**Background**

Hotels, shops and language schools want a receptionist that greets guests, talks with them and practises phrases with them all day. A screen on a stand does not hold people's attention. They need a life-size talking reception android: the figure of a dressed adult woman on a rolling base. Staff push it into place in the morning, and its gesture changes a few times a day.

**Goals**

- It looks at a guest. The head turns at least 40° each way and nods. The eyes swing at least 30° each way by themselves.
- It blinks within 0.3 s, and its mouth keeps up with five syllables a second.
- Its eyes are 1.4 to 1.75 m above the floor.
- Speech reaches 65 dB for a guest 1 m away. It hears the guest, and shows text.
- The body feels soft. The skin of the trunk is at 35 to 40 °C, and never above 50 °C after a single fault.
- It notices a touch on the upper arms and hands.
- Arms and waist hold a greeting gesture all day. The hands carry nothing.
- It stands rigid in use, and its legs fold for packing.

**Constraints**

- 300 a year; a middle-priced product.
- At most 50 kg. One person rolls it, upright, through a 2.0 m high doorway.
- The base, with everything that stands out of it, fits within 400 × 520 mm.
- Parked, it stands on a 10° slope and takes a level push of 60 N at shoulder height.
- It runs from an external 12 V supply of 120 W. It joins wired (RJ45) and wireless networks. One switch cuts motion and heat.
- Indoor use, in dry rooms.
- The head's drives and the electronics can be reached without cutting the skin.

---

**What has to move, and what only has to hold**

The guest watches the face, so that is where motion counts. The arms change a few times a day. A straight arm weighs about 0.8 kg with its middle 0.26 m out, so holding it level takes 0.8 × 9.81 × 0.26 = 2.0 N m. A standard hobby servo stalls at 2 N m and can hold a third of that. Powering twelve arm axes would mean larger drives, and the supply has no room for them. Six head servos, all stalled, take 9.6 A at 6 V, or 58 W. The heater takes 36 W, the computer 10 W and the display 3 W: 107 W of the 120 W before converter losses. So the head is powered, and staff pose the body by hand against friction.

**Keeping a tall figure on a small base upright**

The shoulders are 1,405 mm above the floor. The whole weighs 45 kg (441 N), and the side support line passes about 130 mm from the centre of mass. It tips at 441 × 0.13 / 1.405 = 41 N, short of the 60 N asked. Using the brief's full 400 mm width and 50 kg would give 50 × 9.81 × 0.155 / 1.405 = 54 N, still short. So I keep the base at 350 mm, close to the width of the skirt's hem, and where it is parked the chassis must latch to a plate bolted to the floor. The latch has to hold the missing 60 × 1.405 − 441 × 0.13 = 27 N m on level floor, and more on a slope or when the figure leans, which is still to be worked out; it costs the buyer holes in the floor.

Weight goes as low as it can. The chassis is a 25 mm steel plate of about 20 kg, standing 49 mm off the floor on four castors. A 10 mm plate would save 12 kg, and the tipping force would fall to about 30 N. Two front castors swivel; the rear two are fixed and braked, so they fit right into the corners. I estimate the centre of mass at 0.40 m.

A folded steel hat section on the chassis takes the feet. Each foot has three M8 screws through spacers that pass the cover and the shoe, so the white cover carries none of the figure's load. It is 3 mm ABS, vacuum formed, with walls leaning 3° to leave the tool.

**A skeleton that stays where it is put**

Leg tubes and spine are stainless, 25 × 2 mm. A backward push tips the loose robot at about 45 N. Latched, it has to take 60 N, which bends each shin by 60 × 1.257 / 2 = 38 N m at the foot plate. With a section modulus of 770 mm³ that is 49 MPa, far below yield. A 16 × 1.5 mm tube would also hold, but would sway five times as much. The arms use that size.

At each hinge two bent stainless forks meet on a bolt, with brass washers between them and disc springs under the head. Where a limb twists, a fork turns on a sprung stud. In the legs the springs press with 3,880 N. Two rubbing faces, friction of 0.35 and a rubbing radius of about 5.5 mm give 15 N m. The waist's bow needs more: I estimate 19 N m in the worst pose, still to be tested. There I put one spring pack at each end of the bolt, rims on the cheeks. The washers then rub at about 8.5 mm and hold 23 N m. The waist's sideways lean gets the same: with the base latched, the 60 N push puts 60 × 0.264 = 16 N m on it, and with both packs at one end it would hold only 15. In a bow the figure's weight adds to the push, which alone puts 60 × 0.323 = 19 N m on the waist. With the worst pose's 19 that makes 38, so it slips. Six discs in each pack instead of three, on a longer bolt, would hold 23 × 6/3 = 46 N m; then the waist, and the hips with locks of their own, must be tested that way too. The shoulder's swivel holds 3.4 N m against the arm's 2.0. The wrist holds at least 0.33 N m; a hand of 0.2 kg with its middle 70 mm out needs 0.14.

Friction alone won't do at the knees. The 60 N push puts 60 × 0.765 = 46 N m on them, and together they hold 30. An M6 screw through both forks therefore locks each knee straight. For packing the robot is laid down, both screws come out through small holes in the skin, and the hips fold first.

**Soft outside, light inside**

The flesh is TPE. A solid trunk would weigh about 11 kg against 2 kg for a 7 mm skin, and would take the robot past 50 kg with the extra weight high up. So foam cores fill the body, and the skin is 7 mm on the trunk, 6 on the legs and 4 on the arms. The cores stop short of knees, elbows and wrists, where a cloth bandage bridges the gap and keeps out the melt. The pelvis's skin sticks to no core, so a long stretch of it shares the hips' fold.

A heating mat lies under the chest's skin, held at 40 °C. Under the dress, a surface at 37 °C in a 22 °C room loses about 90 W/m², and that flow drops 90 × 0.007 / 0.2 = 3 K through the skin. A separate cut-out opens at 45 °C.

**The head**

Hanging the head on the neck servo's own shaft would be cheaper. But that shaft would take every knock, and the leads could not pass through the axis. Instead a hollow shaft runs in two 20 × 32 × 7 mm bearings, and the servo drives it through 18 and 36 teeth. That gives 3.8 N m at stall and 1.25 rated. Bringing a 1.3 kg head to 60°/s in 0.1 s takes about 0.1 N m. The 14 mm bore passes the leads.

The nod servo works a 16 mm crank against a 28 mm lever: 1.1 N m rated, against roughly 1.3 × 9.81 × 0.035 = 0.45 N m when the head is tipped. The jaw swings on two small ball bearings and has 0.9 N m rated. How much of that the lip's stretch takes must be measured.

Two 3 mm aluminium plates, 40 mm apart, carry four of the servos in cut-outs. Both eyes share one pan servo through a tie bar and tilt together on a cradle; the two upper lids turn about the same cross axle. The face is a 4.5 mm skin hooked on a 2 mm ABS skull without glue. Its chin holds a nylon plate that slips on the jaw's tongue, so the lower lip follows the jaw.

**Making 300 a year**

Laser cutting, bending, sawing and turning need little tooling, so the skeleton and brackets are made that way. The neck's yoke, jaw, muzzle and eye cradle are sintered in nylon: their shapes are awkward and the numbers small. Eyeballs and lids are printed in resin for a smoother face. TPE is poured into two-part moulds, most of it around the finished limbs. The skull's two shells are injection moulded; at this volume that tool is the first cost I would question.

Servos, bearings, castors, converters, computer, display, loudspeakers and sensors are bought.

**Leads, assembly and service**

One loom plugs in at the left heel and runs loose up that leg and the spine, with waves in the thigh for the knee's fold. Under the neck skin it joins a short lead that takes the neck's twist and can be changed. A small board in the head reads each servo's current and cuts their rail on a stall.

Each joint's friction is set while it is bare. Each limb gets its cores, bandages and skin before it is bolted to the trunk. The base is built separately and bolted to the feet from below. Neck, head, face and clothes follow. The base's boards and converters sit on a tray that drops out under the chassis after six screws. The wig and the face come off and bare the skull's screws; the neck skin peels too.

**Check against the brief**

- Head turn, nod and eyes: met; ±45° (40° asked), ±15° and ±35° (30° asked).
- Blink: to be tested; 45° at 400°/s is 0.11 s each way, or 0.23 s in all, and starting and stopping take part of the rest.
- Mouth: met on speed; 10° open and shut at 260°/s takes 0.08 s of the 0.2 s. The force is to be tested.
- Eye height: met, 1.57 m of 1.4 to 1.75.
- Speech: to be tested. The main loudspeaker gives 83 dB at 1 W, but sounds down through the chassis. Microphone and 7 inch display are fitted; hearing beside the neck servo is to be tested.
- Soft, warm skin: missed at waist, hips and the top of the chest, which have no heater. They must get mats too, each with its own thermistor and cut-out, and the loom a plug with more than its present 16 pins; the whole trunk, about 0.3 m², loses 0.3 × 90 = 27 W, so the present 36 W can be shared out, but the hips' mats must be tested in the fold. Over the mat the skin reaches 37 °C by calculation, with the cut-out at 45 °C; that, and 50 °C at most after a single fault, are to be tested.
- Touch: missed at the palms, which feel nothing; the upper arms have bands, and the backs of the hands 18 mm pads. A touch band like the arms' must go round each palm in place of the pad. The steel palm plate's edges reach through the foam under the skin, and the thumb's wire crosses there, so the band's way round them has to be worked out, and it must be tested so close to the steel.
- Gesture: arms met against their weight, by calculation; the skin's spring-back at the wrists is to be tested, and so is the waist with its added discs. The wire-cored fingers carry nothing.
- Rigid legs that fold: met at the knees by their locks, missed at the hips in a bow. The push takes 60 × 0.365 = 22 of their 28 N m, and the weight that bends the waist adds about 19. The hips need locks too, which come out for packing. The hip skin's stretch is to be tested.
- Mass: met by estimate, 45 of 50 kg, without the latch and added mats.
- Doorway: met, 1.68 m high of 2.0. One person's rolling it over a sill is to be tested.
- Base: met; 350 × 463 mm over the brake pedals, of 400 × 520.
- Slope: 10° met against tipping, by calculation. Sideways it tips at about 18°, and at about 15° in the worst pose. The brakes' grip is to be tested.
- Push of 60 N: missed, about 41 N upright and less when it leans. No robot goes among guests until it has taken the 60 N push on its latch.
- Supply, networks and switch: the last two met. The heater leaves 84 W for the converters' 71 W out, so their data must show 85% efficiency. The servos have no brakes, so the head may sink when switched off.
- Indoor use: met; the joints need no seals.
- Access: met for drives and boards. The heater, the touch sensors and the loom are sealed under the skin; the buyer must be asked whether these count as electronics.
- Volume: not shown; 300 a year means about 14 pours of TPE a working day, whose hours have to be worked out.
- Cost: not costed; it must be before any tool is ordered.

I have not yet drawn the latch, the waist's added discs, the hips' locks, the added mats with their larger plug or the palms' bands, so the model that follows lacks all five.

design.py (build123d, millimetres) builds the pieces and their assembly, and ends with product, the parts list, where each made piece names the folder of its shop programs. Its other words: bodies: what moves as one, the first standing still; joins: how the copies of a body hold; joints: a tree, each at 0 in the pose drawn; stops: copies that meet at the end of a range; loops: pins that close a linkage; couples: gears, screws, belts and cables; followers: pushed along until they touch; rolls: how it runs on the floor; cables: drawn only; order: each copy with the way it comes from, and how far; show: about six seconds of the product at work; along: threaded on before the wire is fixed; slings: cloth or cord fast to two bodies; bends: pressed aside as the other moves; limbs: a latch, tab or flap that bends as part of its piece; yearly: how many are made in a year; spec: the ratings, loads, sizes and flows of such a product; drives: what moves each axis; tools: tool points with their payload. Part 1 of 4:

FILE: design.py
"""Life-size talking reception android: a hand-posed TPE figure on a stainless skeleton, with a servo-driven head, on a castor base."""
import contextlib
import functools
import math
from bisect import bisect
from collections import namedtuple
from itertools import accumulate

from build123d import *


# ---------------------------------------------------------------- Base
DECK = 130
BASE_W, BASE_L, BASE_R, BASE_Y = 338, 438, 38, -100  # at the deck
SKIRT = 18  # lower edge of the cover above the floor
COVER_T, COVER_EDGE, COVER_DRAFT = 3, 6, 3
SLOPE_Y, SLOPE_ANGLE, SLOPE_W = -211, 26, 206  # the display's slope starts here on the deck
GLASS_W, GLASS_L, GLASS_T, GLASS_AT = 196, 112, 3, 62  # GLASS_AT: its middle, down the slope
LCD_W, LCD_L, LCD_T, LCD_UP = 165, 100, 6, 2  # a 7 inch panel, so far up the slope from the middle of its glass
WINDOW = (LCD_W + 2, LCD_L + 2, 3)
DECK_SCREWS = [(s * x, y) for s in (-1, 1) for x in (37, 125) for y in (46, -104)]
ANTENNA_AT, ANTENNA_H, ANTENNA_HOLE = (0, 80), 188, 6.5  # SMA bulkhead
BUTTON_AT, BUTTON_HOLE = (0, -187), 19
LOOM_SOCKET_AT, LOOM_SOCKET_HOLE = (54, 82), 16
REAR_Z, REAR_HOLE = 100, 20.2
INLET_X, SWITCH_X, NETWORK_X = -105, -54, 105
CASTOR_D, CASTOR_H, CASTOR_TRAIL, CASTOR_AT = 40, 49, 16, (126, -276)  # the front castors swivel
# The rear castors are fixed, so they fit right into the corners, and their brake pedals always stand out through the skirt
BRAKED_AT, BRAKED_TYRE, BRAKED_PLATE, BRAKED_HOLES, BRAKED_T = (144, 82), 16, (40, 36), (30, 26), 2
PEDAL_W, PEDAL_REACH, PEDAL_Z, PEDAL_NOTCH = 16, 56, 32, 32
CHASSIS_W, CHASSIS_L, CHASSIS_Y, CHASSIS_R, CHASSIS_T = 334, 430, -98, 37, 25
CHASSIS_TOP = CASTOR_H + CHASSIS_T
ACCESS_D, BLIND_THREAD, BLIND_DRILL = 26, 10, 13  # for the foot bolts' key; depths of the blind M4 holes
# Boards and converters stand on a tray under the chassis and rise through its windows (x and y, from and to)
WINDOWS = [(-52, -34, 52, 50), (-38, -110, 38, -30), (-70, -260, 50, -160), (46, -220, 126, -160), (14, -160, 38, -110)]  # the last joins them, for the leads
TRAY_T, TRAY_LAP, TRAY_TOP = 4, 14, CASTOR_H
TRAY_SCREWS = [(-59, 57), (59, 57), (-25, -135), (-77, -210), (133, -190), (-10, -267)]
VENT_W, VENT_L, VENT_PITCH = 6, 60, 16
BRIDGE_W, BRIDGE_Y0, BRIDGE_Y1, BRIDGE_T, BRIDGE_R, BRIDGE_FOOT = 280, -124, 66, 4, 4, 30
BRIDGE_TOP = DECK - COVER_T
BRIDGE_SCREWS = [(x, y) for x in (-90, 0, 90) for y in (BRIDGE_Y0 - 19, BRIDGE_Y1 + 19)]
GROMMET_HOLE, GROMMET_BORE = 20, 15
GROMMETS = [(x, BRIDGE_Y1 - BRIDGE_T / 2) for x in (INLET_X, SWITCH_X, LOOM_SOCKET_AT[0], NETWORK_X)]
# The display's rest: sheet, bend radius, outside width, its web's back and depth; its feet run between two y and out to an x
REST_T, REST_R, REST_W, REST_Y, REST_WEB, REST_FEET, REST_FOOT_X = 3, 3, 186, -202, 22, (-296, -236), 120
REST_SCREWS = [(s * 109, -254) for s in (-1, 1)]
BOX_AT, BOX_SIZE, BOX_EARS, BOX_EAR_T, BOX_PORT = (-128, -30), (60, 60, 36), 76, 3, 46  # the main loudspeaker sounds down through the chassis and out under the skirt
BOARD_T, BOARD_LIFT = 1.6, 6
MAIN_AT, MAIN_SIZE, MAIN_HOLES = (-10, -220), (110, 72), (102, 64)
POWER_AT, POWER_SIZE, POWER_HOLES = (0, 8), (96, 76), (88, 68)
MAIN_SOCKETS = {"network": (34, 25, 16, 21, 13.5), "usb": (10, 28, 14, 14, 7), "display": (0, -31, 28, 5, 2), "supply": (-14, 30, 10, 8, 9), "antenna": (-30, 30, 3, 3, 1.3),
                "pins": (-48, -4, 5, 20, 8.5)}  # x, y and size
POWER_SOCKETS = {"inlet": (-32, 24), "switch": (-16, 24), "heater": (14, 24), "thermistor": (30, 24), "logic": (-32, -26), "servos": (-16, -26)}
SERVO_SUPPLY_AT, LOGIC_SUPPLY_AT = (0, -78), (88, -191)
SUPPLY_SIZE, SUPPLY_EARS = (46, 32, 18), 56

# ---------------------------------------------------------------- Skeleton
LEG_X, KNEE_Z, HIP_Z, SHOULDER_X, SHOULDER_Z = 81, 640, 1040, 138, 1405
UPPER_ARM, FOREARM = 185, 190
FOOT_YAW = 6
SOLE_T, FOOT_PLATE_Z, FOOT_PLATE_T = 4, DECK + 10, 8
FOOT_BOLTS = [(0, 0), (-11, -88), (11, -88)]
FOOT_SPACER_D = 14
LOOM_D, LOOM_W, LOOM_R = 5, 11, 15.5  # the loom and the heater's leads lie side by side, so far from a leg tube's axis
LOOM_WAY, HEEL_WINDOW = ((0, 14, 246), (0, 68, 186)), (222, 250)  # through the flesh above the left heel, and through the core
SPINE_TOP, LOOM_ENTRY_Z = 1415, 1376
COUPLER_AT, COUPLER = (72, 2, 1416), (16, 25, 8)  # the lead that twists in the neck is a short one of its own, and plugs into the loom here

# Friction joints in three sizes. An outer and an inner fork meet on a cross bolt; a fork's base may also swivel on a stud.
# Two opposed packs of disc springs press brass on stainless (0.35): leg 3880 N over 0.83 of travel, arm 1730 N over 0.6, wrist 240 N over 0.38.
# Slip torques in N m, cross bolt and swivel: leg 15 (the waist's bow and lean 23) and 14, arm 5 and 3.4, wrist 0.45 and 0.33. Each is worked to and fro before it is set.
# bolt, its length; tube, wall; sheet, bend radius; inner fork's inside width; eye radius; axis to base; friction washer; swivel plate
# stop pin, its length and radius; stud's flange, its thickness; spacer sleeve; disc spring (outside, bore, thickness, free height), how many are nested in a pack
# thrust washer between a turning fork and its stud's springs (outside, bore, thickness)
Kit = namedtuple("Kit", "bolt length tube wall t r inside eye reach washer plate pin pin_l pin_r flange flange_t sleeve spring nested thrust")
LEG = Kit(8, 55, 25, 2, 3, 4, 24, 18, 26.5, 2, 3, 6, 10, 13.5, 36, 8, 16, (20, 8.2, 1, 1.55), 3, (16, 8.4, 1.5))
ARM = Kit(6, 40, 16, 1.5, 2, 2, 16, 11, 19.5, 1.5, 3, 5, 8, 10, 28, 6, 12, (15, 6.2, 0.7, 1.1), 3, (12, 6.4, 1))
WRIST = Kit(4, 25, 16, 1.5, 1.5, 1.5, 9, 8, 11, 1, 2, 3, 6, 8, 22, 5, 6, (8, 4.2, 0.3, 0.55), 2, (7, 4.3, 0.8))
SPRING_SET = 0.75  # the share of its cone by which each disc is pressed
LOCK_D, LOCK_L, LOCK_AT = 6, 40, (12, 18)  # a screw through both forks locks each knee straight: so far in front of the axis, and above it
LOCK_PLAY, LOCK_OUT = 0.2, 360 * LOCK_L
PIN_SHORT, PIN_PLAY = 0.4, 0.6  # a stop pin ends so far under the fork, and its notch is so much wider
BOLT_PLAY, STUD_PLAY, STUD_CHAMFER, SLEEVE_CHAMFER = 0.2, 0.8, 0.6, 0.4  # a stud runs in the brass swivel plate, and clear of the stainless fork
STUD_TAIL = 0.3  # a stud ends at least so far beyond its nut
LEG_DISH = (18, 0.2)  # a leg stud's flange is faced hollow, so wide and deep, and the swivel plate rubs only outside that
SWIVEL = 60  # a swivel plate's notch lets its fork turn this far each way
SHOULDER_LIFT, ELBOW_FOLD, KNEE_FOLD, WAIST_LEAN, WRIST_BEND = 90, 120, 110, 15, 60
WAIST_Z = HIP_Z + LEG.tube / 2 + 2 * (LEG.reach + LEG.t)  # midway between the waist's two axes
BOW_Z, LEAN_Z = WAIST_Z - LEG.reach - LEG.t, WAIST_Z + LEG.reach + LEG.t
PALM_T, PALM_W, PALM_END, FINGER_WIRE, FINGER_WIRE_L = 4, 50, 80, 2, 70
PAD_Z, PAD_D, PAD_T = -70, 18, 1

# The pose: shoulder forward, out and twisted inward, forearm twisted; by side (+1 is the robot's left)
POSE = {1: (-2, 15, 47, 113), -1: (-6, 9, 34, 128)}
SWING = 30  # the middle of a hip's or shoulder's swing lies so far forward, and of an upper arm's twist so far inward
ELBOW_POSE, WRIST_POSE = 72, 45

# ---------------------------------------------------------------- Neck and head
NECK_PLATE_T, NECK_GROMMET_HOLE, NECK_GROMMET_BORE = 4, 16, 12  # the head's plugs pass through
NECK_PLATE_TOP = SPINE_TOP + NECK_PLATE_T
MODULE, PINION_TEETH, WHEEL_TEETH, BACKLASH = 1, 18, 36, 0.1
GEAR_CENTRES = MODULE * (PINION_TEETH + WHEEL_TEETH) / 2
NECK_POSTS, NECK_POST_L = [(x, y) for x in (-24, 24) for y in (-10, 10)], 30
HOUSING_Z, HOUSING_H, HOUSING_D, HOUSING_FLANGE, HOUSING_FLANGE_T = NECK_PLATE_TOP + NECK_POST_L, 21, 38, 62, 4
HOUSING_HOLE, SERVO_PLAY = 4.1, 0.2  # these hold the gears' centres within 0.15
NECK_BEARING, PIVOT_BEARING = (20, 32, 7, 23.8), (4, 13, 5, 6.9)  # 6804 and 624: bore, outside, width, inner ring
HOUSING_SEAT = NECK_BEARING[1] - 0.01  # M7
SEAT_GAP = 0.4  # on the diameter: the pivots' bearings are bedded in epoxy, which takes up the scatter of their printed seats
SHAFT_BORE, SHAFT_COLLAR, SHAFT_FLANGE, SHAFT_FLANGE_T, YOKE_PCD = 14, 23, 36, 5, 28
WHEEL_H, WHEEL_FACE, WHEEL_HUB, WHEEL_SCREW_Z = 17, 6, 30, 11
SET_SCREW, SET_SCREW_TURNS, FLAT_R, FLAT_TOP = (5, 6), (0, 90), 9.4, 15  # two set screws bear on two flats of the shaft
CLIP_T, CLIP_GROOVE, CLIP_GROOVE_W, SHAFT_TAIL = 1.2, 19, 1.3, 3  # DIN 471 circlip 20 under the wheel
WHEEL_Z = HOUSING_Z - WHEEL_H
YOKE_Z = HOUSING_Z + HOUSING_H + 1 + SHAFT_FLANGE_T
PLATE_GAP, PLATE_T, PIVOT_SPACER = 40, 3, 3  # between the head's side plates
PLATE_X = PLATE_GAP / 2 + PLATE_T
PIVOT_X = PLATE_X + PIVOT_SPACER  # inner face of the nod and jaw bearings
NOD, JAW, EYES = (0, 1503), (-8, 1540), (-61, 1566)  # y and z of the three cross axes
EYE_X, EYE_D, IRIS_AT, EYE_ARM, EYE_SEAT = 32, 26, 11, 16, 12
LID_T, LID_GAP, SOCKET_GAP, LID_OPEN, LID_SPAN = 0.9, 0.8, 1, 24, 62  # the lids run so far off the eyeballs and off the face
LID_IN, LID_OUT = EYE_D / 2 + LID_GAP, EYE_D / 2 + LID_GAP + LID_T
FRAME_POSTS = [NOD, JAW, (-18, 1624), (36, 1620)]
SKULL_SCREWS = {-1: [(-50, 1612), (-21, 1639)], 1: [(53, 1606), (53, 1550)]}
MUZZLE_SCREWS, MUZZLE_DOWELS, DOWEL, DOWEL_PLAY = [(-38, 1516), (-27, 1516)], [(-48, 1516), (-19, 1516)], (4, 8), 0.3  # two dowels in the left plate set the eye unit within 0.6 degrees
SKULL_PEG_Z, SKULL_PEG_D, SKULL_PEG_L, SKULL_STOP_D, PEG_PLAY = 1535, 5, 4, 8, 0.2  # and a shouldered peg on the muzzle sets the front skull, and so the face, to the eyes within 0.4
SPEAKER_D, SPEAKER_AT, SPEAKER_CUP = 28, (-64, 1516), (25, 20, 11)  # its closed back: diameters and depth
MIC_D, MIC_L, MIC_Z = 10, 14, 1442  # over its rubber boot; it faces the guest from the neck skin, under the collar
HEAD_BOARD_AT, HEAD_BOARD_SIZE, HEAD_BOARD_HOLES = (30, 1580), (34, 70), (26, 62)
HEAD_SOCKETS = {"power": (0, -26), "signals": (-2, -20), "speaker": (-12.5, -13.5),
                **{f"{name} {part}": (x, y) for name, x in (("left", 12.5), ("right", -12.5)) for part, y in (("pad", -6), ("band", 1.5))},
                **{name: (4.2 * k - 10.5, 17) for k, name in enumerate(("turn", "nod", "lid", "tilt", "pan", "jaw"))}}

# Servos: case length, width, over the ears, ear hole pitch along and across, ear hole, case above and below the ears,
# output from the near end, collar diameter and height, spline diameter and height, horn's top face, screw
Servo = namedtuple("Servo", "length width ears along across hole up down end collar collar_h spline spline_h horn screw")
STANDARD = Servo(40.4, 20, 54.5, 49.5, 10, 4.4, 10, 26.7, 10.1, 13, 1.6, 5.9, 3.8, 16.6, 3)
MICRO = Servo(22.8, 12.2, 32.3, 27.8, 0, 2.2, 6.8, 15.9, 6.1, 11.6, 4, 4.8, 3, 14.8, 2)
EAR_T, HORN, EAR_WASHER = 2.5, 16, (7, 3.2, 0.5)
LEAD_NOTCH = (3, 4.5)  # in a servo's window, deep and wide
PILOT = {3: 2.3, 2: 1.7}  # for tapping screws 2.9 and 2.2
BUSH = {3: (5, 3.1, 3), 2: (4, 2.3, 1.5)}  # by screw: the bush's diameter and bore, and the thickness of the link that runs on it
BUSH_FLANGE, BUSH_PLAY = 0.5, 0.2
# Cranks and links: the lever's pin (y, z), the link's length and direction, the horn's direction from the servo
Linkage = namedtuple("Linkage", "pin length slant horn")
NOD_LINK = Linkage((28, 1503), 68, 76, 0)
JAW_LINK = Linkage((-30, 1540), 40, 70, 180)
TILT_LINK = Linkage((-52, 1548), 49, 0, -90)
LID_LINK = Linkage((-52, 1588), 28, 25, -45)  # it lies above all that the tie bar sweeps
PAN_SERVO_Y = 24  # behind the eyes' centres
HEAD_PLATE = [(-8, 1494), (8, 1494), (14, 1520), (40, 1540), (59, 1544), (59, 1612), (44, 1630), (18, 1644), (-27, 1644), (-30, 1634), (-44, 1634), (-56, 1616), (-56, 1604), (-44, 1592),
              (-20, 1592), (-20, 1524), (-54, 1522), (-54, 1510), (-14, 1508)]
POST_W, HUB_W, HUB_R, HUB_GAP, AXLE_D, AXLE_L = 10, 5, 4.5, 0.3, 3, 30  # the eyes' cross axle
POST_STEP, POST_STEP_H, POST_STEP_LAP = 3.5, 12, 4  # above the loudspeaker the post steps forward, clear of the pan servo and its lead when the eyes look up
PAN_LEAD_R = 4  # that lead turns back along the servo's side
AXLE_SCREW_L, AXLE_SCREW_BITE, AXLE_BOSS_D = 6.5, 0.03, 6
AXLE_SCREW_Y = EYES[0] - AXLE_D / 2 - AXLE_SCREW_L + AXLE_SCREW_BITE
CHIN, JAW_BAR_H, JAW_BAR_IN, JAW_BAR_T = (-42, 1503), 8, (26.5, 29), 4  # where the jaw's arms meet its bar, which is half an ellipse
TONGUE_AT, TONGUE_W, TONGUE_T, TONGUE_L, TONGUE_SLANT = (-72, CHIN[1] - JAW_BAR_H / 2), 16, 3, 7.5, 35  # under the bar, it points the way that the jaw opens

# ---------------------------------------------------------------- Outer form
# Rows along z: (z, half width, front y, back y, fullness
LEG_WALL, TRUNK_WALL, ARM_WALL, FACE_WALL, SKULL_WALL, CLOTH = 6, 7, 4, 4.5, 2, 1.2
LEG_ROWS = [(DECK + SOLE_T, 30, -172, 36, 2.5), (142, 34, -176, 41, 2.5), (152, 34, -158, 43, 2.5), (163, 33, -116, 42, 2.5), (178, 31, -78, 39, 2.4),
            (196, 28, -48, 34, 2.2), (218, 26, -33, 31, 2.1), (250, 25, -28, 30, 2), (310, 28, -29, 33, 2), (386, 33, -32, 42, 2), (460, 38, -35, 51, 2),
            (525, 40, -36, 53, 2), (590, 37.5, -36, 46, 2), (KNEE_Z, 37.5, -40, 39, 2.1), (705, 40, -44, 41, 2.1),
            (770, 46, -51, 48, 2), (850, 53, -58, 56, 2), (940, 59, -62, 62, 2.1), (1000, 63.5, -60, 62, 2.2)]
TRUNK = [(1000, 144.5, -76, 82, 2.9), (1050, 137, -76, 88, 2.7), (WAIST_Z, 114, -74, 74, 2.5), (1165, 98, -71, 60, 2.4), (1215, 96, -72, 58, 2.4),
         (1275, 104, -84, 64, 2.6), (1325, 109, -94, 70, 2.8), (1365, 108, -80, 72, 2.9), (1405, 107, -62, 68, 2.9), (1435, 104, -50, 59, 2.7),
         (1449, 82, -45, 51, 2.3), (1459, 50, -42, 44, 2.1), (1472, 41, -40, 41, 2), (1497, 40, -40, 40, 2)]
# Where one part of the skin fuses with the next, and where the cores part
LEG_TOP, PELVIS_SEAM, NECK_SKIN_Z, ARM_SEAM, WRIST_SEAM = LEG_ROWS[-1][0], 1165, 1424, 95, 35
SEAT_Z, HIP_GAP = LEG_TOP + TRUNK_WALL, 90  # the thighs' cores end so far under the hips' axis, and pass the belly as they fold
KNEE_GAP, ELBOW_GAP, WRIST_GAP, WRAP_T, WRAP_LAP = 32, 28, 25, 0.8, 8  # the cores end so far from the joints' axes, and a bandage laps over them
CORE_PLAY, KEY_HOLE, LOCK_HOLE = 0.1, 6, 12
NECK_PAD, YOKE_ROOM = 4, 72  # in the neck skin
# Rooms in the cores: (x, y, width, depth, corner radius, lower end, upper end)
SHIN_WAYS = [(0, 9.5, LOOM_W + 1, 19, 3, FOOT_PLATE_Z, 450), (8.5, 4, 29, 30, 7, 450, KNEE_Z)]
THIGH_WAYS = [(15.5, 0, 19, 38, 8, KNEE_Z, HIP_Z)]
KNEE_WAY = (18, -6, 16, 30, 2, KNEE_Z - KNEE_GAP, KNEE_Z + KNEE_GAP)
WAIST_ROOM, CROSS = (0, 0, 90, 72, 14), (LEG.inside + 2 * LEG.t, 2 * LEG.eye)
PELVIS_ROOMS = [(*WAIST_ROOM, 1061, BOW_Z), (0, 0, 43, 39, 3, HIP_Z, BOW_Z), *((s * 73.5, -4, 67, 76, 16, HIP_Z, 1070) for s in (-1, 1)), *((s * LEG_X, -50, 44, 80, 3, HIP_Z, 1060) for s in (-1, 1))]
WAIST_ROOMS = [(*WAIST_ROOM, BOW_Z, 1101), (*WAIST_ROOM, 1122, LEAN_Z), (0, 0, *CROSS, 0.5, BOW_Z, WAIST_Z), (0, 0, *CROSS[::-1], 0.5, WAIST_Z, LEAN_Z), (32, 21, 14, 18, 5, BOW_Z, LEAN_Z)]
CHEST_ROOMS = [(*WAIST_ROOM, LEAN_Z, 1200), (0, -3, 50, 16, 5, LEAN_Z, NECK_SKIN_Z), (6, 8, 112, 76, 8, 1358, NECK_SKIN_Z), (64, 3, 36, 64, 12, COUPLER_AT[2], NECK_SKIN_Z)]
UPPER_ARM_WAYS = [(0, 6, 16, 11, 2, 0, UPPER_ARM), (0, 10, 8, 17, 2, 142, UPPER_ARM)]
FOREARM_WAYS = [(0, 6, 16, 11, 2, -112, 0), (0, 6, 4, 9, 1.5, -FOREARM, -112)]
HEATER_BAND, TOUCH_BAND_W, FOIL_T, LEAD_D, LEAD_WAY = (1235, 1365), 32, 1, 1.2, 4
ARM_R, SHOULDER_NECK, SHOULDER_FLARE, CORE_DRAFT = 29, 27, 3, 0.5  # the shoulder skin: radius of its ball and of its neck, which flares toward the chest
SENSOR_Y, SENSOR_Z, SENSOR_PRESS, SENSOR_WAY = -8, 1335, 1.5, 8  # the foam behind cut-out and thermistor is squeezed so far, and presses them on the mat
SENSORS = {-1: (17, 11), 1: (6, 12)}  # by side: cut-out and thermistor, diameter and length
# The arms' rows count from the elbow, the hand's from the wrist; each bends toward +y, over so much on both sides of its axis.
ELBOW_BLEND, WRIST_BLEND, WRIST_R = 36, 24, 19.5
WRIST_ROW = (WRIST_R, -WRIST_R, WRIST_R, 2)
ARM_ROWS = [(WRIST_SEAM - FOREARM, *WRIST_ROW), (-145, *WRIST_ROW), (-110, 22, -23, 23, 2), (-55, 26, -27, 27, 2), (-24, 26.5, -27, 26, 2), (0, 27, -27.5, 29, 2), (24, 26.5, -27, 25, 2),
            (50, 26, -27, 25, 2), *[(z, ARM_R, -ARM_R, ARM_R, 2) for z in (ARM_SEAM, UPPER_ARM)]]
PALM_ROWS = [(-90, 26, -3, 3, 2.6), (-86, 30, -7, 5.5, 2.8), (-76, 31, -9.5, 7, 2.8), (-58, 31, -11, 8, 2.6), (-38, 27, -13, 12, 2.3), (-17, 21, -16, 16, 2.1),
             (0, *WRIST_ROW), (WRIST_SEAM, *WRIST_ROW)]
FINGERS = [(23, -66, 74, 2, 13.5), (7.7, -70, 76, 0.7, 13.5), (-7.7, -68, 71, -0.7, 13.5), (-22.5, -62, 58, -3, 12.5), (12, -32, 74, 36, 15)]  # root x, z; length, spread, thickness; the thumb last
HEAD = [(1479, 8, -64, 20, 2.2), (1481, 17, -73, 22, 2.2), (1486, 29, -79, 26, 2.2), (1496, 44, -82, 34, 2.2), (1509, 54, -83, 46, 2.3), (1522, 60, -83, 58, 2.4),
        (1535, 63, -83, 68, 2.5), (1560, 65, -83, 80, 2.7), (1586, 66, -84, 85, 2.6), (1611, 63, -81, 82, 2.4), (1632, 56, -71, 72, 2.3), (1648, 44, -56, 57, 2.2),
        (1660, 27, -35, 36, 2.1), (1666, 8, -11, 11, 2)]
SKULL_BOTTOM, THROAT_R, MOUTH_Z, MOUTH_W, MOUTH_GAP = 1524, 50, 1510.5, 36, 1.6
# The face is held without glue: six hooks on its rim catch behind the front skull, two pegs behind the upper lip stand in that skull's apron, and the chin plate's socket takes the jaw's tongue
HOOK_W, HOOK_T, HOOKS_AT = 12, 3, (1536, 1590, 1642)  # on each side, at these heights
APRON, LIP_PEGS, LIP_PEG_D = (-52, 1513), [(-11, 1519), (11, 1519)], 5
# The chin plate's blade lies in the skin, which is thickened behind it and passes through its holes. Its front, as (z, half width, reach) of ellipses about CHIN
CHIN_ROWS, CHIN_W, CHIN_T, CHIN_PAD = [(1489, 24, 37.5), (1495, 31, 37.8), (1504.5, 34, 38.5)], 34, 1.6, 1.2
CHIN_HOLES, CHIN_HOLE_D = [(x, 1501.8) for x in (-12.5, -7.5, -2.5, 2.5, 7.5, 12.5)] + [(x, z) for x in (-14, 14) for z in (1492, 1497)], 3
SOCKET_W, SOCKET_H, SOCKET_BACK, TONGUE_PLAY = 21, 7, -62, 0.25
# The face's relief, as mounds (x, z, half width, half height, rise); those off the middle stand on both sides.
NOSE = [(0, 1560, 6, 10, 2.5), (0, 1547, 7, 9, 7), (0, 1535, 8, 6.5, 13), (10, 1532, 5, 4.5, 5)]
FEATURES = [(4, 1514, 10, 3, 3), (0, 1506.5, 13, 3.6, 4.5), (0, MOUTH_Z, 18, 1.6, -2), (0, 1513, 22, 14, 2.5), (0, 1499, 14, 4, -1.5), (0, 1489, 14, 7, 2), (20, MOUTH_Z, 4, 4, -1.5),
            (36, 1536, 17, 16, 3.5), (30, 1586, 17, 4.5, 1.6), (17, 1567, 7, 11, -5), (31, 1579, 13, 3.5, -1.5), (43, 1566, 7, 8, 2)]
EAR_LOBE, EAR_LOBE_D = (61, -8, 1538), 10  # the hair hides the rest of the ears
EYE_OPENING = [(19, 1563.5), (25, 1569.5), (33, 1571.5), (41, 1570), (46, 1566), (41, 1561.5), (33, 1560), (25, 1560.8)]
WIG = [(1460, 90, -34, 84, 2.6), (1472, 101, -44, 94, 2.6), (1503, 104, -48, 99, 2.5), (1530, 102, -56, 100, 2.4), (1557, 97, -72, 100, 2.3), (1584, 93, -86, 99, 2.2),
       (1610, 86, -90, 95, 2.2), (1636, 73, -82, 84, 2.1), (1660, 51, -60, 62, 2), (1674, 29, -34, 37, 2), (1681, 7, -8, 9, 2)]
HAIRLINE = [(0, 1636), (14, 1629), (34, 1617), (52, 1603), (61, 1583), (63, 1560), (61, 1530), (54, 1500), (52, 1440)]
STRANDS, PARTING = 40, 0.05
# Two locks (x, y, z, half width, half thickness): one curls in over the right collar bone, one flicks out over the left shoulder.
LOCKS = [[(-80, -18, 1545, 9, 12), (-84, -32, 1505, 19, 17), (-86, -52, 1472, 22, 15), (-68, -67, 1457, 16, 10), (-44, -66, 1464, 10, 6), (-30, -60, 1476, 3, 2)],
         [(78, -14, 1530, 9, 12), (76, -24, 1495, 19, 17), (88, -28, 1472, 14, 17), (110, -26, 1468, 12, 14), (125, -24, 1475, 7, 9), (131, -22, 1486, 2, 3)]]
CLIP_AT, CLIP_TURN = (76, -46, 1604), 52
HEM_Z, SLIT_TOP, SLEEVE_FOOT, SLEEVE_SLANT = 698, 895, (124, 1340), 30
DRESS = [(HEM_Z, 168, -95, 96, 2.4), (800, 162, -92, 93, 2.5), (905, 154, -88, 91, 2.7), (1000, 145, -84, 87, 2.9), (1050, 141, -83, 89, 2.7), (WAIST_Z, 120, -82, 80, 2.5),
         (1165, 104, -81, 67, 2.4), (1215, 101, -83, 64, 2.4), (1275, 109, -92, 69, 2.6), (1325, 117, -95, 74, 2.8), (1345, 128, -92, 76, 2.8), (1370, 156, -83, 76, 2.6),
         (1400, 173, -70, 73, 2.5), (1424, 172, -60, 67, 2.5), (1440, 147, -53, 61, 2.4), (1452, 106, -49, 55, 2.3), (1461, 58, -47, 49, 2.1), (1472, 47, -45, 46, 2), (1490, 45, -44, 45, 2)]
COLLAR_EDGE = [(0, 1458), (7, 1461), (13, 1471), (26, 1480), (36, 1486), (43, 1493)]
PLACKET = [(-12, 1454), (-32, 1452), (-54, 1447), (-76, 1432), (-94, 1410), (-105, 1392)]
PLACKET_KNOTS = PLACKET[-2:]
ARMHOLE_SPAN, COLLAR_SEAM_Z, COLLAR_DIP = (1346, 1450), 1462, 7
PIPING_D, SEAM_D, KNOT_D = 2.4, 1.6, 5
SHOE = [(DECK, 33, -194, 39, 2.3), (140, 37.5, -200, 44, 2.3), (150, 38, -184, 46, 2.45), (160, 37, -148, 46, 2.5), (170, 35, -108, 44, 2.5), (186, 32, -72, 40, 2.4)]
SHOE_LINE = [(-116, 190), (-114, 164), (-90, 157), (-40, 158), (10, 170), (48, 184)]  # the upper's edge, y and z
SOLE_EDGE, SOLE_INSET, BINDING_D = 2.5, 3, 3  # the sole is set in under the upper, whose edge is bound
BOW_AT, BOW_SLANT, BOW_W, BOW_L, BOW_RING_D = (-145, 163), 15, 72, 46, 34


# ---------------------------------------------------------------- Lofting
UP, DOWN = (Align.CENTER, Align.CENTER, Align.MIN), (Align.CENTER, Align.CENTER, Align.MAX)
FLIP = Rot(180, 0, 0)


def polar(start, length, angle):
    return start[0] + length * math.cos(math.radians(angle)), start[1] + length * math.sin(math.radians(angle))


def row_at(rows, z):
    """The row at z, on curves that pass through the given rows and never overshoot them."""
    z = min(max(z, rows[0][0]), rows[-1][0])
    k = min(bisect([r[0] for r in rows], z), len(rows) - 1) - 1
    rate = lambda i, j: (rows[i + 1][j] - rows[i][j]) / (rows[i + 1][0] - rows[i][0])

    def slope(i, j):
        p, q = rate(max(i - 1, 0), j), rate(min(i, len(rows) - 2), j)
        return 2 * p * q / (p + q) if p * q > 0 else 0

    h = rows[k + 1][0] - rows[k][0]
    t = (z - rows[k][0]) / h
    return (z, *((1 + 2 * t) * (1 - t) ** 2 * rows[k][j] + t * (1 - t) ** 2 * h * slope(k, j) + t * t * (3 - 2 * t) * rows[k + 1][j] + t * t * (t - 1) * h * slope(k + 1, j) for j in range(1, len(rows[0]))))


def row_inside(rows, z, wall):
    """The row at z of the room that lies one wall inside the rows."""
    near = [(row_at(rows, z + wall * math.sin(a)), wall * math.cos(a)) for a in (math.pi * k / 60 for k in range(-30, 31))]
    least, most = (min, max) if wall > 0 else (max, min)
    return (z, least(r[1] - w for r, w in near), most(r[2] + w for r, w in near), least(r[3] - w for r, w in near), row_at(rows, z)[4])


def stations(rows, low, high, step):
    """Heights at even steps along the outline."""
    fine = [low + (high - low) * k / 400 for k in range(401)]
    cuts = [row_at(rows, z) for z in fine]
    run = [0, *accumulate(math.hypot((high - low) / 400, max(abs(v - u) for u, v in zip(a[1:4], b[1:4]))) for a, b in zip(cuts, cuts[1:]))]
    count = max(round(run[-1] / step), 8)
    spots = [(min(bisect(run, s), 400) - 1, s) for s in (run[-1] * k / count for k in range(count + 1))]
    return [fine[i] + (high - low) / 400 * (s - run[i]) / (run[i + 1] - run[i]) for i, s in spots]


def rim_point(row, angle, mid=None):
    """The point of a row's outline at an angle from +x; mid is the y of its widest line."""
    z, half, front, back, n = row
    mid = (front + back) / 2 if mid is None else mid
    c, s = math.cos(math.radians(angle)), math.sin(math.radians(angle))
    k = (abs(c) ** n + abs(s) ** n) ** (-1 / n)
    return Vector(half * c * k, mid + s * k * (back - mid if s > 0 else mid - front), z)


def skinned(grid, within=0.06):
    """A smooth solid through closed rings of points, capped at both ends."""
    side = Face.make_surface_from_array_of_points([[*ring, ring[0]] for ring in grid], tol=within, min_deg=3, max_deg=3)
    return Solid(Shell([side, *(Face(Wire([e])) for e in side.edges() if (e @ 0 - e @ 1).length < 1e-3)]))


def lofted(rows, wall=0.0, low=None, high=None, step=4, mid=None, seam=45, drawn=lambda point: point):
    """A smooth solid through the rows, or the room one wall inside them, which runs 1 past both ends unless low and high end it."""
    low = rows[0][0] - bool(wall) if low is None else low
    high = rows[-1][0] + bool(wall) if high is None else high
    cuts = [row_inside(rows, z, wall) for z in stations(rows, low, high, step)]
    return skinned([[drawn(rim_point(r, seam + 5 * k, mid)) for k in range(72)] for r in cuts])


def folded(point, angle, reach):
    """A point of a straight limb, bent smoothly about x: below -reach it turns by the whole angle, above reach it stays."""
    t = min(max((reach - point.Z) / (2 * reach), 0), 1)
    return point.rotate(Axis.X, angle * t * t * (3 - 2 * t))


def rod(start, end, d):
    return Solid.make_cylinder(d / 2, (Vector(end) - Vector(start)).length, Plane(start, z_dir=Vector(end) - Vector(start)))


def slab(low, high):
    return Solid.make_box(600, 600, high - low, Plane((-300, -300, low)))


def cord(points, d):
    """A round cord along a curve through the points."""
    path = Edge.make_spline(points)
    count, side, grid = max(round(path.length / 2), 20), Plane(path @ 0, z_dir=path % 0).x_dir, []
    for k in range(count + 1):
        at, along = path @ (k / count), path % (k / count)
        side = (side - along * side.dot(along)).normalized()
        grid.append([at + (side * math.cos(a) + along.cross(side) * math.sin(a)) * (d / 2) for a in (j * math.pi / 6 for j in range(12))])
    return skinned(grid, 0.1)


def arm_frames(side):
    """Shoulder fork, upper arm, forearm, wrist fork and hand: each link hangs along -z and bends toward +y."""
    forward, out, twist, wrist_twist = POSE[side]
    fork = Pos(side * SHOULDER_X, 0, SHOULDER_Z) * Rot(-forward, 0, 0)
    upper = fork * Rot(0, -side * out, 0) * Rot(0, 0, 180 - side * twist)
    fore = upper * Pos(0, 0, -UPPER_ARM) * Rot(ELBOW_POSE, 0, 0)
    wrist = fore * Pos(0, 0, -FOREARM) * Rot(0, 0, -side * wrist_twist)
    return fork, upper, fore, wrist, wrist * Rot(WRIST_POSE, 0, 0)


SIDES = {1: "left", -1: "right"}
ARMS = {side: arm_frames(side) for side in SIDES}
ELBOWS = {side: ARMS[side][1] * Pos(0, 0, -UPPER_ARM) for side in SIDES}
LEGS = {side: Pos(side * LEG_X, 0, 0) * Rot(0, 0, FOOT_YAW) for side in SIDES}
SLOPE = Pos(0, SLOPE_Y, DECK) * Rot(SLOPE_ANGLE, 0, 0) * Pos(0, -GLASS_AT, 0)


# ---------------------------------------------------------------- Flesh
# it is made in ten parts, which fuse with each other away from the joints' axes
# A *_body is a limb's outside, or the room one wall inside it.
@functools.cache
def leg_body(wall=0):
    return lofted(LEG_ROWS, wall, FOOT_PLATE_Z, SEAT_Z) if wall else lofted(LEG_ROWS)


@functools.cache
def trunk_body(wall=0):
    return lofted(TRUNK, wall, SEAT_Z if wall else LEG_TOP, NECK_SKIN_Z)


def at_elbow(point):
    return folded(point, ELBOW_POSE, ELBOW_BLEND)


@functools.cache
def arm_body(wall=0):
    ends = (WRIST_GAP - FOREARM, UPPER_ARM) if wall else (None, None)
    return lofted(ARM_ROWS, wall, *ends, step=2, seam=225, drawn=at_elbow)


def at_wrist(point):
    return folded(point, WRIST_POSE, WRIST_BLEND).rotate(Axis.X, -WRIST_POSE)


@functools.cache
def hand_body(wall=0):
    return lofted(PALM_ROWS, wall, PAD_Z + PAD_D / 2 - 3 if wall else None, WRIST_SEAM, 2, 0, drawn=at_wrist)


FORE, CUFF = Rot(ELBOW_POSE, 0, 0), Rot(-WRIST_POSE, 0, 0)  # the forearm from the elbow, and from the hand
UPPER_CORE_TOP = UPPER_ARM - ARM.reach - ARM.t - ARM.plate - ARM.flange_t
TOUCH_BAND = (UPPER_CORE_TOP - TOUCH_BAND_W, UPPER_CORE_TOP)


def wrapped_knee():
    return lofted(LEG_ROWS, LEG_WALL - WRAP_T, KNEE_Z - KNEE_GAP - WRAP_LAP, KNEE_Z + KNEE_GAP + WRAP_LAP)


def wrapped_elbow():
    return lofted(ARM_ROWS, ARM_WALL - WRAP_T, -ELBOW_GAP - WRAP_LAP, ELBOW_GAP + WRAP_LAP, 2, seam=225, drawn=at_elbow)


def wrapped_wrist():
    return lofted(PALM_ROWS, ARM_WALL - WRAP_T, -base_of(WRIST) - WRAP_LAP, WRIST_GAP + WRAP_LAP, 2, 0, drawn=at_wrist)


def skin(outside, rooms):
    with BuildPart() as flesh:
        add(outside)
        for room in rooms:
            add(room, mode=Mode.SUBTRACT)
    return flesh.part


def loom_way():
    return rod(*LOOM_WAY, LOOM_W)


def sole_pins():
    return [rod((x, y, DECK), (x, y, FOOT_PLATE_Z), FOOT_SPACER_D) for x, y in FOOT_BOLTS]


def key_way(side, d=KEY_HOLE):
    """For the key of the knee's lock, on the inner side of the knee. Pad and bandage have a wider hole for the screw's head, which a plug of the mould fills."""
    head = Vector(-side * (outer_inside(LEG) / 2 + LEG.t), -LOCK_AT[0], KNEE_Z + LOCK_AT[1]).rotate(Axis.Z, -FOOT_YAW)
    return rod(head, head - Vector(side * 25, 0, 0), d)


def leg_skin(side):
    return skin(leg_body(), [leg_body(LEG_WALL), wrapped_knee(), *sole_pins(), key_way(side), *[loom_way()] * (side > 0)])


def make_left_leg_skin():
    return leg_skin(1)


def make_right_leg_skin():
    return leg_skin(-1)


def pelvis_form():
    """Moulded by itself, pulled on over the feet like shorts, and welded to both legs with a hot iron. It sticks to no core, so 230 of skin from the thighs' cores to the waist
    share the stretch of a fold, under 40% at 90 degrees."""
    return trunk_body() & slab(LEG_TOP, PELVIS_SEAM), [trunk_body(TRUNK_WALL), *(LEGS[side] * leg_body(LEG_WALL) for side in SIDES)]


def make_pelvis_skin():
    return skin(*pelvis_form())


def shoulder_rod(d):
    reach = SHOULDER_X - seat_of(ARM)
    return rod((-reach, 0, SHOULDER_Z), (reach, 0, SHOULDER_Z), d)


def make_chest_skin():
    return skin(trunk_body() & slab(PELVIS_SEAM, NECK_SKIN_Z), [trunk_body(TRUNK_WALL), shoulder_rod(ARM.flange)])


MIC = Pos(0, row_at(TRUNK, MIC_Z - MIC_D / 2)[2], MIC_Z) * Rot(-90, 0, 0)  # +z points in


def mic_seat():
    return MIC * rod((0, 0, -40), (0, 0, MIC_L + 2), MIC_D)


def neck_form():
    """Moulded by itself and put on last, so that the neck's drive never meets the melt. It peels off for service; its seam, and the notches for the arms' leads, lie under the dress"""
    notches = Solid.make_box(220, LEAD_WAY, LEAD_WAY + 1, Plane((-110, -LEAD_WAY / 2, NECK_SKIN_Z - 1)))
    _, _, front, back, _ = row_inside(TRUNK, NECK_SKIN_Z, TRUNK_WALL)
    with BuildPart() as between_pads:  # in front and behind, a pad stands on the chest's core
        with BuildSketch(Plane.XY.offset(NECK_SKIN_Z - 1)):
            with Locations((0, (front + back) / 2)):
                Rectangle(240, back - front - 2 * NECK_PAD)
        extrude(amount=80, taper=2)
    with BuildPart() as yoke_room:
        with BuildSketch(Plane.XY.offset(HOUSING_Z)):
            Circle(YOKE_ROOM / 2)
        extrude(amount=50, taper=1)
    return lofted(TRUNK, low=NECK_SKIN_Z), [lofted(TRUNK, TRUNK_WALL, low=NECK_SKIN_Z - 1) & between_pads.part, yoke_room.part, notches]


def make_neck_skin():
    outside, rooms = neck_form()
    return skin(outside, [*rooms, mic_seat()])


def make_arm_skin():
    """The same for both arms."""
    return skin(arm_body() & slab(-FOREARM, ARM_SEAM), [arm_body(ARM_WALL), wrapped_elbow()])


def shoulder_sleeve(side, radius, length, draft=0):
    """A ball round the shoulder's middle, and a sleeve from it down the arm."""
    with BuildPart() as form:
        with BuildSketch(Plane.XZ):
            with BuildLine():
                RadiusArc((0, radius), (radius, 0), radius)
                Polyline((radius, 0), (radius + length * math.tan(math.radians(draft)), -length), (0, -length), (0, radius))
            make_face()
        revolve(axis=Axis.Z)
    return Rot(0, -side * POSE[side][1], 0) * Rot(0, 0, 90 - 90 * side) * form.part


def shoulder_neck(side, radius, length=50):
    return Solid.make_cone(radius, radius + length * math.tan(math.radians(SHOULDER_FLARE)), length, Plane((0, 0, 0), x_dir=(0, 0, 1), z_dir=(-side, 0, 0)))


def chest_side(side):
    """The trunk, as it lies about that shoulder's middle."""
    return ARMS[side][0].inverse() * lofted(TRUNK, low=SHOULDER_Z - 40, high=SHOULDER_Z + 40)


def shoulder_skin(side):
    """Moulded by itself, and pulled up the arm once the shoulder is bolted. It is welded to arm and chest with a hot iron, laps on the neck skin, and slides on the core between.
    Its neck lies under the sleeve"""
    length, bore = UPPER_ARM - ARM_SEAM, ARM_R - ARM_WALL + CORE_PLAY
    outside = shoulder_sleeve(side, ARM_R, length) + shoulder_neck(side, SHOULDER_NECK)
    return skin(outside, [shoulder_sleeve(side, bore, length, CORE_DRAFT), shoulder_neck(side, SHOULDER_NECK - ARM_WALL), chest_side(side)])


def make_left_shoulder_skin():
    return shoulder_skin(1)


def make_right_shoulder_skin():
    return shoulder_skin(-1)


def finger_frames(side):
    """The root of each finger, with -z along it."""
    return [Pos(-side * x, 0, z) * Rot(0, side * spread, 0) for x, z, _, spread, _ in FINGERS]


def finger(length, thick):
    with BuildPart() as flesh:
        with BuildSketch(Plane.YZ):
            with BuildLine():
                tip = thick * 0.38
                Spline((thick * 0.3, 0), (thick / 2, -length * 0.3), (thick * 0.47, -length * 0.58), (tip, tip - length))
                RadiusArc((tip, tip - length), (0, -length), tip)
                Polyline((0, -length), (0, 0), (thick * 0.3, 0))
            make_face()
        revolve(axis=Axis.Z)
    return flesh.part


def hand_form(side):
    """The outside, and what stands in the mould."""
    fingers = [frame * finger(f[2], f[4]) for frame, f in zip(finger_frames(side), FINGERS)]
    wires = [place * make_finger_wire() for place in finger_wire_places(side)]
    return hand_body().fuse(*fingers), [hand_body(ARM_WALL), wrapped_wrist(), make_palm_plate(), make_touch_pad(), *wires]


def make_left_hand():
    return skin(*hand_form(1))


def make_right_hand():
    return skin(*hand_form(-1))


# Cores of foam with a closed skin, moulded by themselves; those of the legs are firm. Each is slit along one side, slipped on its tube and glued shut, and its seams are taped.
# They part at the joints, so that the flesh folds there, and the leads lie loose in their channels. Each *_form gives the outside and the rooms.
def room(x, y, width, depth, radius, low, high):
    with BuildPart() as pocket:
        with BuildSketch(Plane.XY.offset(low)):
            with Locations((x, y)):
                RectangleRounded(width, depth, radius)
        extrude(amount=high - low)
    return pocket.part


def tube_way(kit, low, high):
    return rod((0, 0, low), (0, 0, high), kit.tube + CORE_PLAY)


def band_recess(rows, wall, band):
    return slab(*band) - lofted(rows, wall + FOIL_T, band[0] - 3, band[1] + 3)


def band(rows, wall, span):
    """A foil that lies round a core, just under the skin."""
    return skin(lofted(rows, wall, *span), [lofted(rows, wall + FOIL_T, span[0] - 3, span[1] + 3)])


def heel_window():
    """The loom enters the left shin's core here; the window is taped over."""
    with BuildPart() as window:
        with BuildSketch(Plane.XZ):
            with Locations((0, sum(HEEL_WINDOW) / 2)):
                RectangleRounded(LOOM_W, HEEL_WINDOW[1] - HEEL_WINDOW[0], 3)
        extrude(amount=-80)
    return window.part


def shin_core_form():
    plate = extrude(Plane.XY.offset(FOOT_PLATE_Z) * foot_outline(), amount=FOOT_PLATE_T, dir=(0, 0, 1))
    return (leg_body(LEG_WALL) & slab(DECK, KNEE_Z - KNEE_GAP)) - heel_window(), [plate, tube_way(LEG, FOOT_PLATE_Z, KNEE_Z), *(room(*sizes) for sizes in SHIN_WAYS)]


def thigh_core_form():
    return leg_body(LEG_WALL) & slab(KNEE_Z + KNEE_GAP, HIP_Z - HIP_GAP), [tube_way(LEG, KNEE_Z, HIP_Z), *(room(*sizes) for sizes in THIGH_WAYS)]


def pelvis_core_form():
    """It sits astride the pelvis bar, and the thighs' studs and tubes swing up into its outer rooms, which are open in front."""
    bar = rod((-LEG_X, 0, HIP_Z), (LEG_X, 0, HIP_Z), LEG.tube + CORE_PLAY)
    return trunk_body(TRUNK_WALL) & slab(HIP_Z, BOW_Z), [bar, *(room(*sizes) for sizes in PELVIS_ROOMS)]


def waist_core_form():
    """A web across its middle fits the waist's cross."""
    return trunk_body(TRUNK_WALL) & slab(BOW_Z, LEAN_Z), [room(*sizes) for sizes in WAIST_ROOMS]


def sensor_place(side):
    """The foot of the cut-out or the thermistor, whose face lies against the mat."""
    face = row_inside(TRUNK, SENSOR_Z, TRUNK_WALL + FOIL_T)[1] - 0.2
    return Pos(side * (face - SENSORS[side][1]), SENSOR_Y, SENSOR_Z) * Rot(0, side * 90, 0)


def chest_core_form():
    """Its collars fill the skin's openings behind the shoulders' studs."""
    pockets = [sensor_place(side) * rod((0, 0, SENSOR_PRESS), (0, 0, 30), SENSORS[side][0] + CORE_PLAY) for side in SIDES]
    ways = [rod((0, SENSOR_Y, SENSOR_Z), (side * 120, SENSOR_Y, SENSOR_Z), min(SENSOR_WAY, SENSORS[side][0] - 2)) for side in SIDES]
    outside = (trunk_body(TRUNK_WALL) & slab(LEAN_Z, NECK_SKIN_Z)) + shoulder_rod(ARM.flange)
    outside = outside.cut(band_recess(TRUNK, TRUNK_WALL, HEATER_BAND), *pockets, *ways, shoulder_rod(ARM.tube + CORE_PLAY))
    return outside, [tube_way(LEG, LEAN_Z, NECK_SKIN_Z), *(room(*sizes) for sizes in CHEST_ROOMS)]


def upper_arm_core_form():
    outside = (arm_body(ARM_WALL) & slab(ELBOW_GAP, UPPER_CORE_TOP)) - band_recess(ARM_ROWS, ARM_WALL, TOUCH_BAND)
    return outside, [tube_way(ARM, 0, UPPER_ARM), *(room(*sizes) for sizes in UPPER_ARM_WAYS)]


def forearm_core_form():
    return FORE.inverse() * arm_body(ARM_WALL) & slab(-FOREARM, -ELBOW_GAP), [tube_way(ARM, -FOREARM, 0), *(room(*sizes) for sizes in FOREARM_WAYS)]


def make_shin_core():
    return skin(*shin_core_form())


def make_thigh_core():
    return skin(*thigh_core_form())


def make_pelvis_core():
    return skin(*pelvis_core_form())


def make_waist_core():
    return skin(*waist_core_form())


def make_chest_core():
    return skin(*chest_core_form())


def make_upper_arm_core():
    return skin(*upper_arm_core_form())


def make_forearm_core():
    return skin(*forearm_core_form())


# At knees, elbows and wrists the forks take up most of the section. A bandage of cloth tape is wound taut over them from core to core: it carries the skin, folds with the joint, and keeps the melt out.
def knee_wrap(side):
    return skin(wrapped_knee(), [leg_body(LEG_WALL), key_way(side, LOCK_HOLE)])


def knee_pad(side):
    """Foam tape wound round the forks until it is flush with the cores: it backs the bandage against the melt. It is cut away in the crook, and slit in front, where the shin's fork swings."""
    with BuildPart() as steel:
        with Locations(Pos(0, 0, KNEE_Z) * Rot(0, 0, -FOOT_YAW)):
            Box(outer_inside(LEG) + 2 * LEG.t + 1, 2 * LEG.eye + 1, 3 * KNEE_GAP)
            Box(outer_inside(LEG) - LEG.washer, 60, 3 * KNEE_GAP, align=(Align.CENTER, Align.MIN, Align.CENTER))
            Cylinder(LEG.spring[0] / 2 + 0.5, 80, rotation=(0, 90, 0))
            with GridLocations(LEG.inside + LEG.t, 1, 2, 1):
                Cylinder(math.hypot(LEG.eye, LEG.reach) + 0.5, LEG.t + 2, rotation=(0, 90, 0))
        add(Rot(0, 0, -FOOT_YAW) * room(side * KNEE_WAY[0], *KNEE_WAY[1:]))  # for the lock's tip, and on the left the loom
    return skin(leg_body(LEG_WALL) & slab(KNEE_Z - KNEE_GAP, KNEE_Z + KNEE_GAP), [steel.part, key_way(side, LOCK_HOLE)])


def make_elbow_wrap():
    return skin(wrapped_elbow(), [arm_body(ARM_WALL)])


def make_wrist_wrap():
    return skin(wrapped_wrist(), [hand_body(ARM_WALL)])


def make_palm_wrap():
    """Foam tape round the palm plate, drawn with room for the wires of either hand."""
    wires = [place * make_finger_wire() for side in SIDES for place in finger_wire_places(side)]
    return skin(hand_body(ARM_WALL) & slab(-PALM_END, -base_of(WRIST)), [make_palm_plate(), make_touch_pad(), *wires])


# ---------------------------------------------------------------- Face, wig and clothes
def relief(x, z, mounds):
    return sum(rise * math.exp(-((x - s * x0) / w) ** 2 - ((z - z0) / h) ** 2) for x0, z0, w, h, rise in mounds for s in ((-1, 1) if x0 else (1,)))

def front_y(row, x, mid=None):
    """How far forward a row's outline lies at x."""
    _, half, front, back, n = row
    mid = (front + back) / 2 if mid is None else mid
    return mid + (front - mid) * max(1 - abs(x / half) ** n, 0) ** (1 / n)


def face_y(x, z):
    return front_y(row_at(HEAD, z), x, 0) - relief(x, z, NOSE + FEATURES)


@functools.cache
def face_loft(wall):
    """The front half of the head with its features, or the room inside it, which reaches 1 past the open back."""
    mounds = [(x, z, w * (1 - wall / 18), h * (1 - wall / 18), rise * (1 - wall / 30)) for x, z, w, h, rise in NOSE] + FEATURES
    grid = []
    for z in stations(HEAD, HEAD[0][0] + wall, HEAD[-1][0] - wall, 1):
        row = row_inside(HEAD, z, wall)
        points = [rim_point(row, 270 + 90 * (0.6 * u + 0.4 * u ** 3), 0) for u in (k / 60 for k in range(-60, 61))]
        grid.append([Vector(p.X, p.Y - relief(p.X, z, mounds) * math.tanh(-p.Y / 25) + bool(wall) * (1 + p.Y / 80), z) for p in points])
    front = Face.make_surface_from_array_of_points(grid, tol=0.15, min_deg=3, max_deg=3)
    rims = front.edges().sort_by(Axis.Z)
    chords = [Edge.make_line(e @ 0, e @ 1) for e in (rims[0], rims[-1])]
    return Solid(Shell([front, Face(Wire([rims[0], chords[0]])), Face(Wire([rims[-1], chords[1]])), Face(Wire([*rims[1:3], *chords]))]))


def lip_pegs(d):
    return [rod((x, -95, z), (x, -73, z), d) for x, z in LIP_PEGS]


def face_hooks(width):
    """The strips across the rim in which the hooks lie."""
    with BuildPart() as strips:
        with BuildSketch(Plane.XZ):
            with Locations(*[(0, z) for z in HOOKS_AT]):
                Rectangle(200, width)
        extrude(amount=HOOK_T, both=True)
    return strips.part


def chin_front(inset, margin=0):
    """What lies behind the blade's front, or so far inside it, as wide and high as the blade and a margin."""
    rows = [(z + margin * (k - 1), half - inset, reach - inset) for k, (z, half, reach) in enumerate(CHIN_ROWS)]
    with BuildPart() as form:
        for z, half, reach in rows:
            with BuildSketch(Plane.XY.offset(z)):
                with Locations((0, CHIN[0])):
                    Ellipse(half, reach)
        loft(ruled=True)
        with Locations((0, CHIN[0], CHIN[1])):
            Box(CHIN_W + 2 * margin, 60, 60, align=(Align.CENTER, Align.MAX, Align.CENTER), mode=Mode.INTERSECT)
    return form.part


def chin_pad():
    """The skin's thickening round the blade."""
    return chin_front(-FACE_WALL, CHIN_PAD) - chin_front(CHIN_T + CHIN_PAD, CHIN_PAD)


def chin_socket():
    """The block behind the blade, before its slot."""
    front = chin_front(0)
    with BuildPart() as block:
        with Locations((0, SOCKET_BACK, TONGUE_AT[1])):
            Box(SOCKET_W, 30, SOCKET_H, align=(Align.CENTER, Align.MAX, Align.MAX))
        add(front, mode=Mode.INTERSECT)
    return block.part


def tongue(play=0, length=TONGUE_L):
    with BuildPart() as blade:
        with BuildSketch(Pos(0, *TONGUE_AT) * Rot(TONGUE_SLANT, 0, 0) * Pos(0, 0, TONGUE_T / 2)):
            Rectangle(TONGUE_W + 2 * play, TONGUE_T + 2 * play)
        extrude(amount=-length - TONGUE_T / 2)
    return blade.part


def make_chin_plate():
    """Moulded into the lower lip and chin. Its socket goes on the jaw's tongue and up against the bar, so it swings as one with the jaw."""
    blade, socket, slot = chin_front(0) - chin_front(CHIN_T), chin_socket(), tongue(TONGUE_PLAY, 2 * SOCKET_H)
    with BuildPart() as plate:
        add(blade)
        add(socket)
        add(slot, mode=Mode.SUBTRACT)
        with BuildSketch(Plane.XZ):
            with Locations(*CHIN_HOLES):
                Circle(CHIN_HOLE_D / 2)
        extrude(amount=100, mode=Mode.SUBTRACT)
    return plate.part


def ear_lobe(side, reach=0):
    x, y, z = EAR_LOBE
    with BuildPart() as lobe:
        with Locations(Pos(side * x, 0, z) * Rot(90, 0, 0)):
            Cylinder(EAR_LOBE_D / 2, EAR_LOBE_D / 2 - y + reach, align=UP)
        fillet(lobe.edges().sort_by(Axis.Y)[0], 0.45 * EAR_LOBE_D)
    return lobe.part


def face_form():
    """The outside, the room inside with the eyes' sockets, and the openings for eyes and mouth."""
    sockets = [Solid.make_sphere(LID_OUT + SOCKET_GAP, Plane((s * EYE_X, *EYES), z_dir=(0, 1, 0), x_dir=(0, 0, 1)), angle1=-90, angle2=90) for s in SIDES]
    throat = rod((0, 0, 1470), (0, 0, 1512), 2 * THROAT_R)
    eyes = [Solid.extrude(Face(Wire([Edge.make_spline([Vector(s * x, EYES[0] - 2, z) for x, z in half]) for half in (EYE_OPENING[:5], EYE_OPENING[4:] + EYE_OPENING[:1])])), (0, -40, 0)) for s in SIDES]
    mouth = extrude(Plane((0, -66, MOUTH_Z), x_dir=(1, 0, 0), z_dir=(0, -1, 0)) * SlotOverall(MOUTH_W, MOUTH_GAP), amount=35)  # round corners, so that it doesn't tear
    hooks = face_hooks(HOOK_W) - lofted(HEAD, FACE_WALL + SKULL_WALL, SKULL_BOTTOM, HEAD[-1][0] - FACE_WALL - SKULL_WALL, 2, 0, 90)
    return face_loft(0).fuse(*map(ear_lobe, SIDES)), [face_loft(FACE_WALL).cut(hooks, *lip_pegs(LIP_PEG_D), chin_pad()), *sockets, throat], [*eyes, mouth]


def make_face_skin():
    outside, rooms, openings = face_form()
    return skin(outside, [*rooms, *openings, make_chin_plate()])


def eyelashes(side):
    with BuildPart() as lashes:
        add(cord([Vector(side * x, face_y(x, z + 0.6) - 0.7, z + 0.6) for x, z in EYE_OPENING[:5]], 2))
    return lashes.part


def hair_lock(path):
    """A lock of hair through (x, y, z, half width, half thickness), combed in strands."""
    rows = [(k, *p) for k, p in enumerate(path)]
    line, grid = Edge.make_spline([Vector(p[:3]) for p in path], parameters=list(range(len(path)))), []
    for u in (k / 40 for k in range(41)):
        at, along = line.position_at(u), line.tangent_at(u)
        half, thick = row_at(rows, line.param_at(u))[4:]
        plane = Plane(at, x_dir=Vector(0.2, 1, 0).cross(along), z_dir=along)
        grid.append([plane.from_local_coords(Vector(half * math.cos(a), thick * math.sin(a)) * (1 + 0.04 * math.cos(10 * a))) for a in (j * math.pi / 30 for j in range(60))])
    return skinned(grid, 0.25)


def make_wig():
    grid = []
    for z in stations(WIG, WIG[0][0], WIG[-1][0], 5):
        points = [rim_point(row_at(WIG, z), 90 + 60 * k / STRANDS) for k in range(6 * STRANDS)]
        combs = [1 - 0.012 * math.cos(k * math.pi / 3) - PARTING * (k == 3 * STRANDS + 3) for k in range(6 * STRANDS)]
        grid.append([Vector(p.X * comb, p.Y * comb, z) for comb, p in zip(combs, points)])
    hair, locks = skinned(grid, 0.3), [hair_lock(path) for path in LOCKS]
    head, lobes = lofted(HEAD, low=1500, high=HEAD[-1][0], mid=0), [ear_lobe(1, 60), ear_lobe(-1)]
    with BuildPart() as wig:
        add(hair)
        with BuildSketch(Plane.XZ.offset(12)):  # parted in the middle, it frames the face
            with BuildLine():
                Spline(HAIRLINE)
                Spline([(-x, z) for x, z in HAIRLINE])
                Line(HAIRLINE[-1], (-HAIRLINE[-1][0], HAIRLINE[-1][1]))
            make_face()
        extrude(amount=100, mode=Mode.SUBTRACT)
        for lock in locks:
            add(lock)
        add(head, mode=Mode.SUBTRACT)
        add(lobes, mode=Mode.SUBTRACT)
        add(rod((0, 0, 1440), (0, 0, SKULL_BOTTOM - 4), 2 * THROAT_R + 3), mode=Mode.SUBTRACT)  # room for the neck and collar
    return wig.part


def dress_point(x, z, back=False, d=PIPING_D):
    """A point just outside the dress, for a cord of that diameter."""
    row = row_inside(DRESS, z, -d / 3)
    y = front_y(row, x)
    return Vector(x, row[2] + row[3] - y if back else y, z)
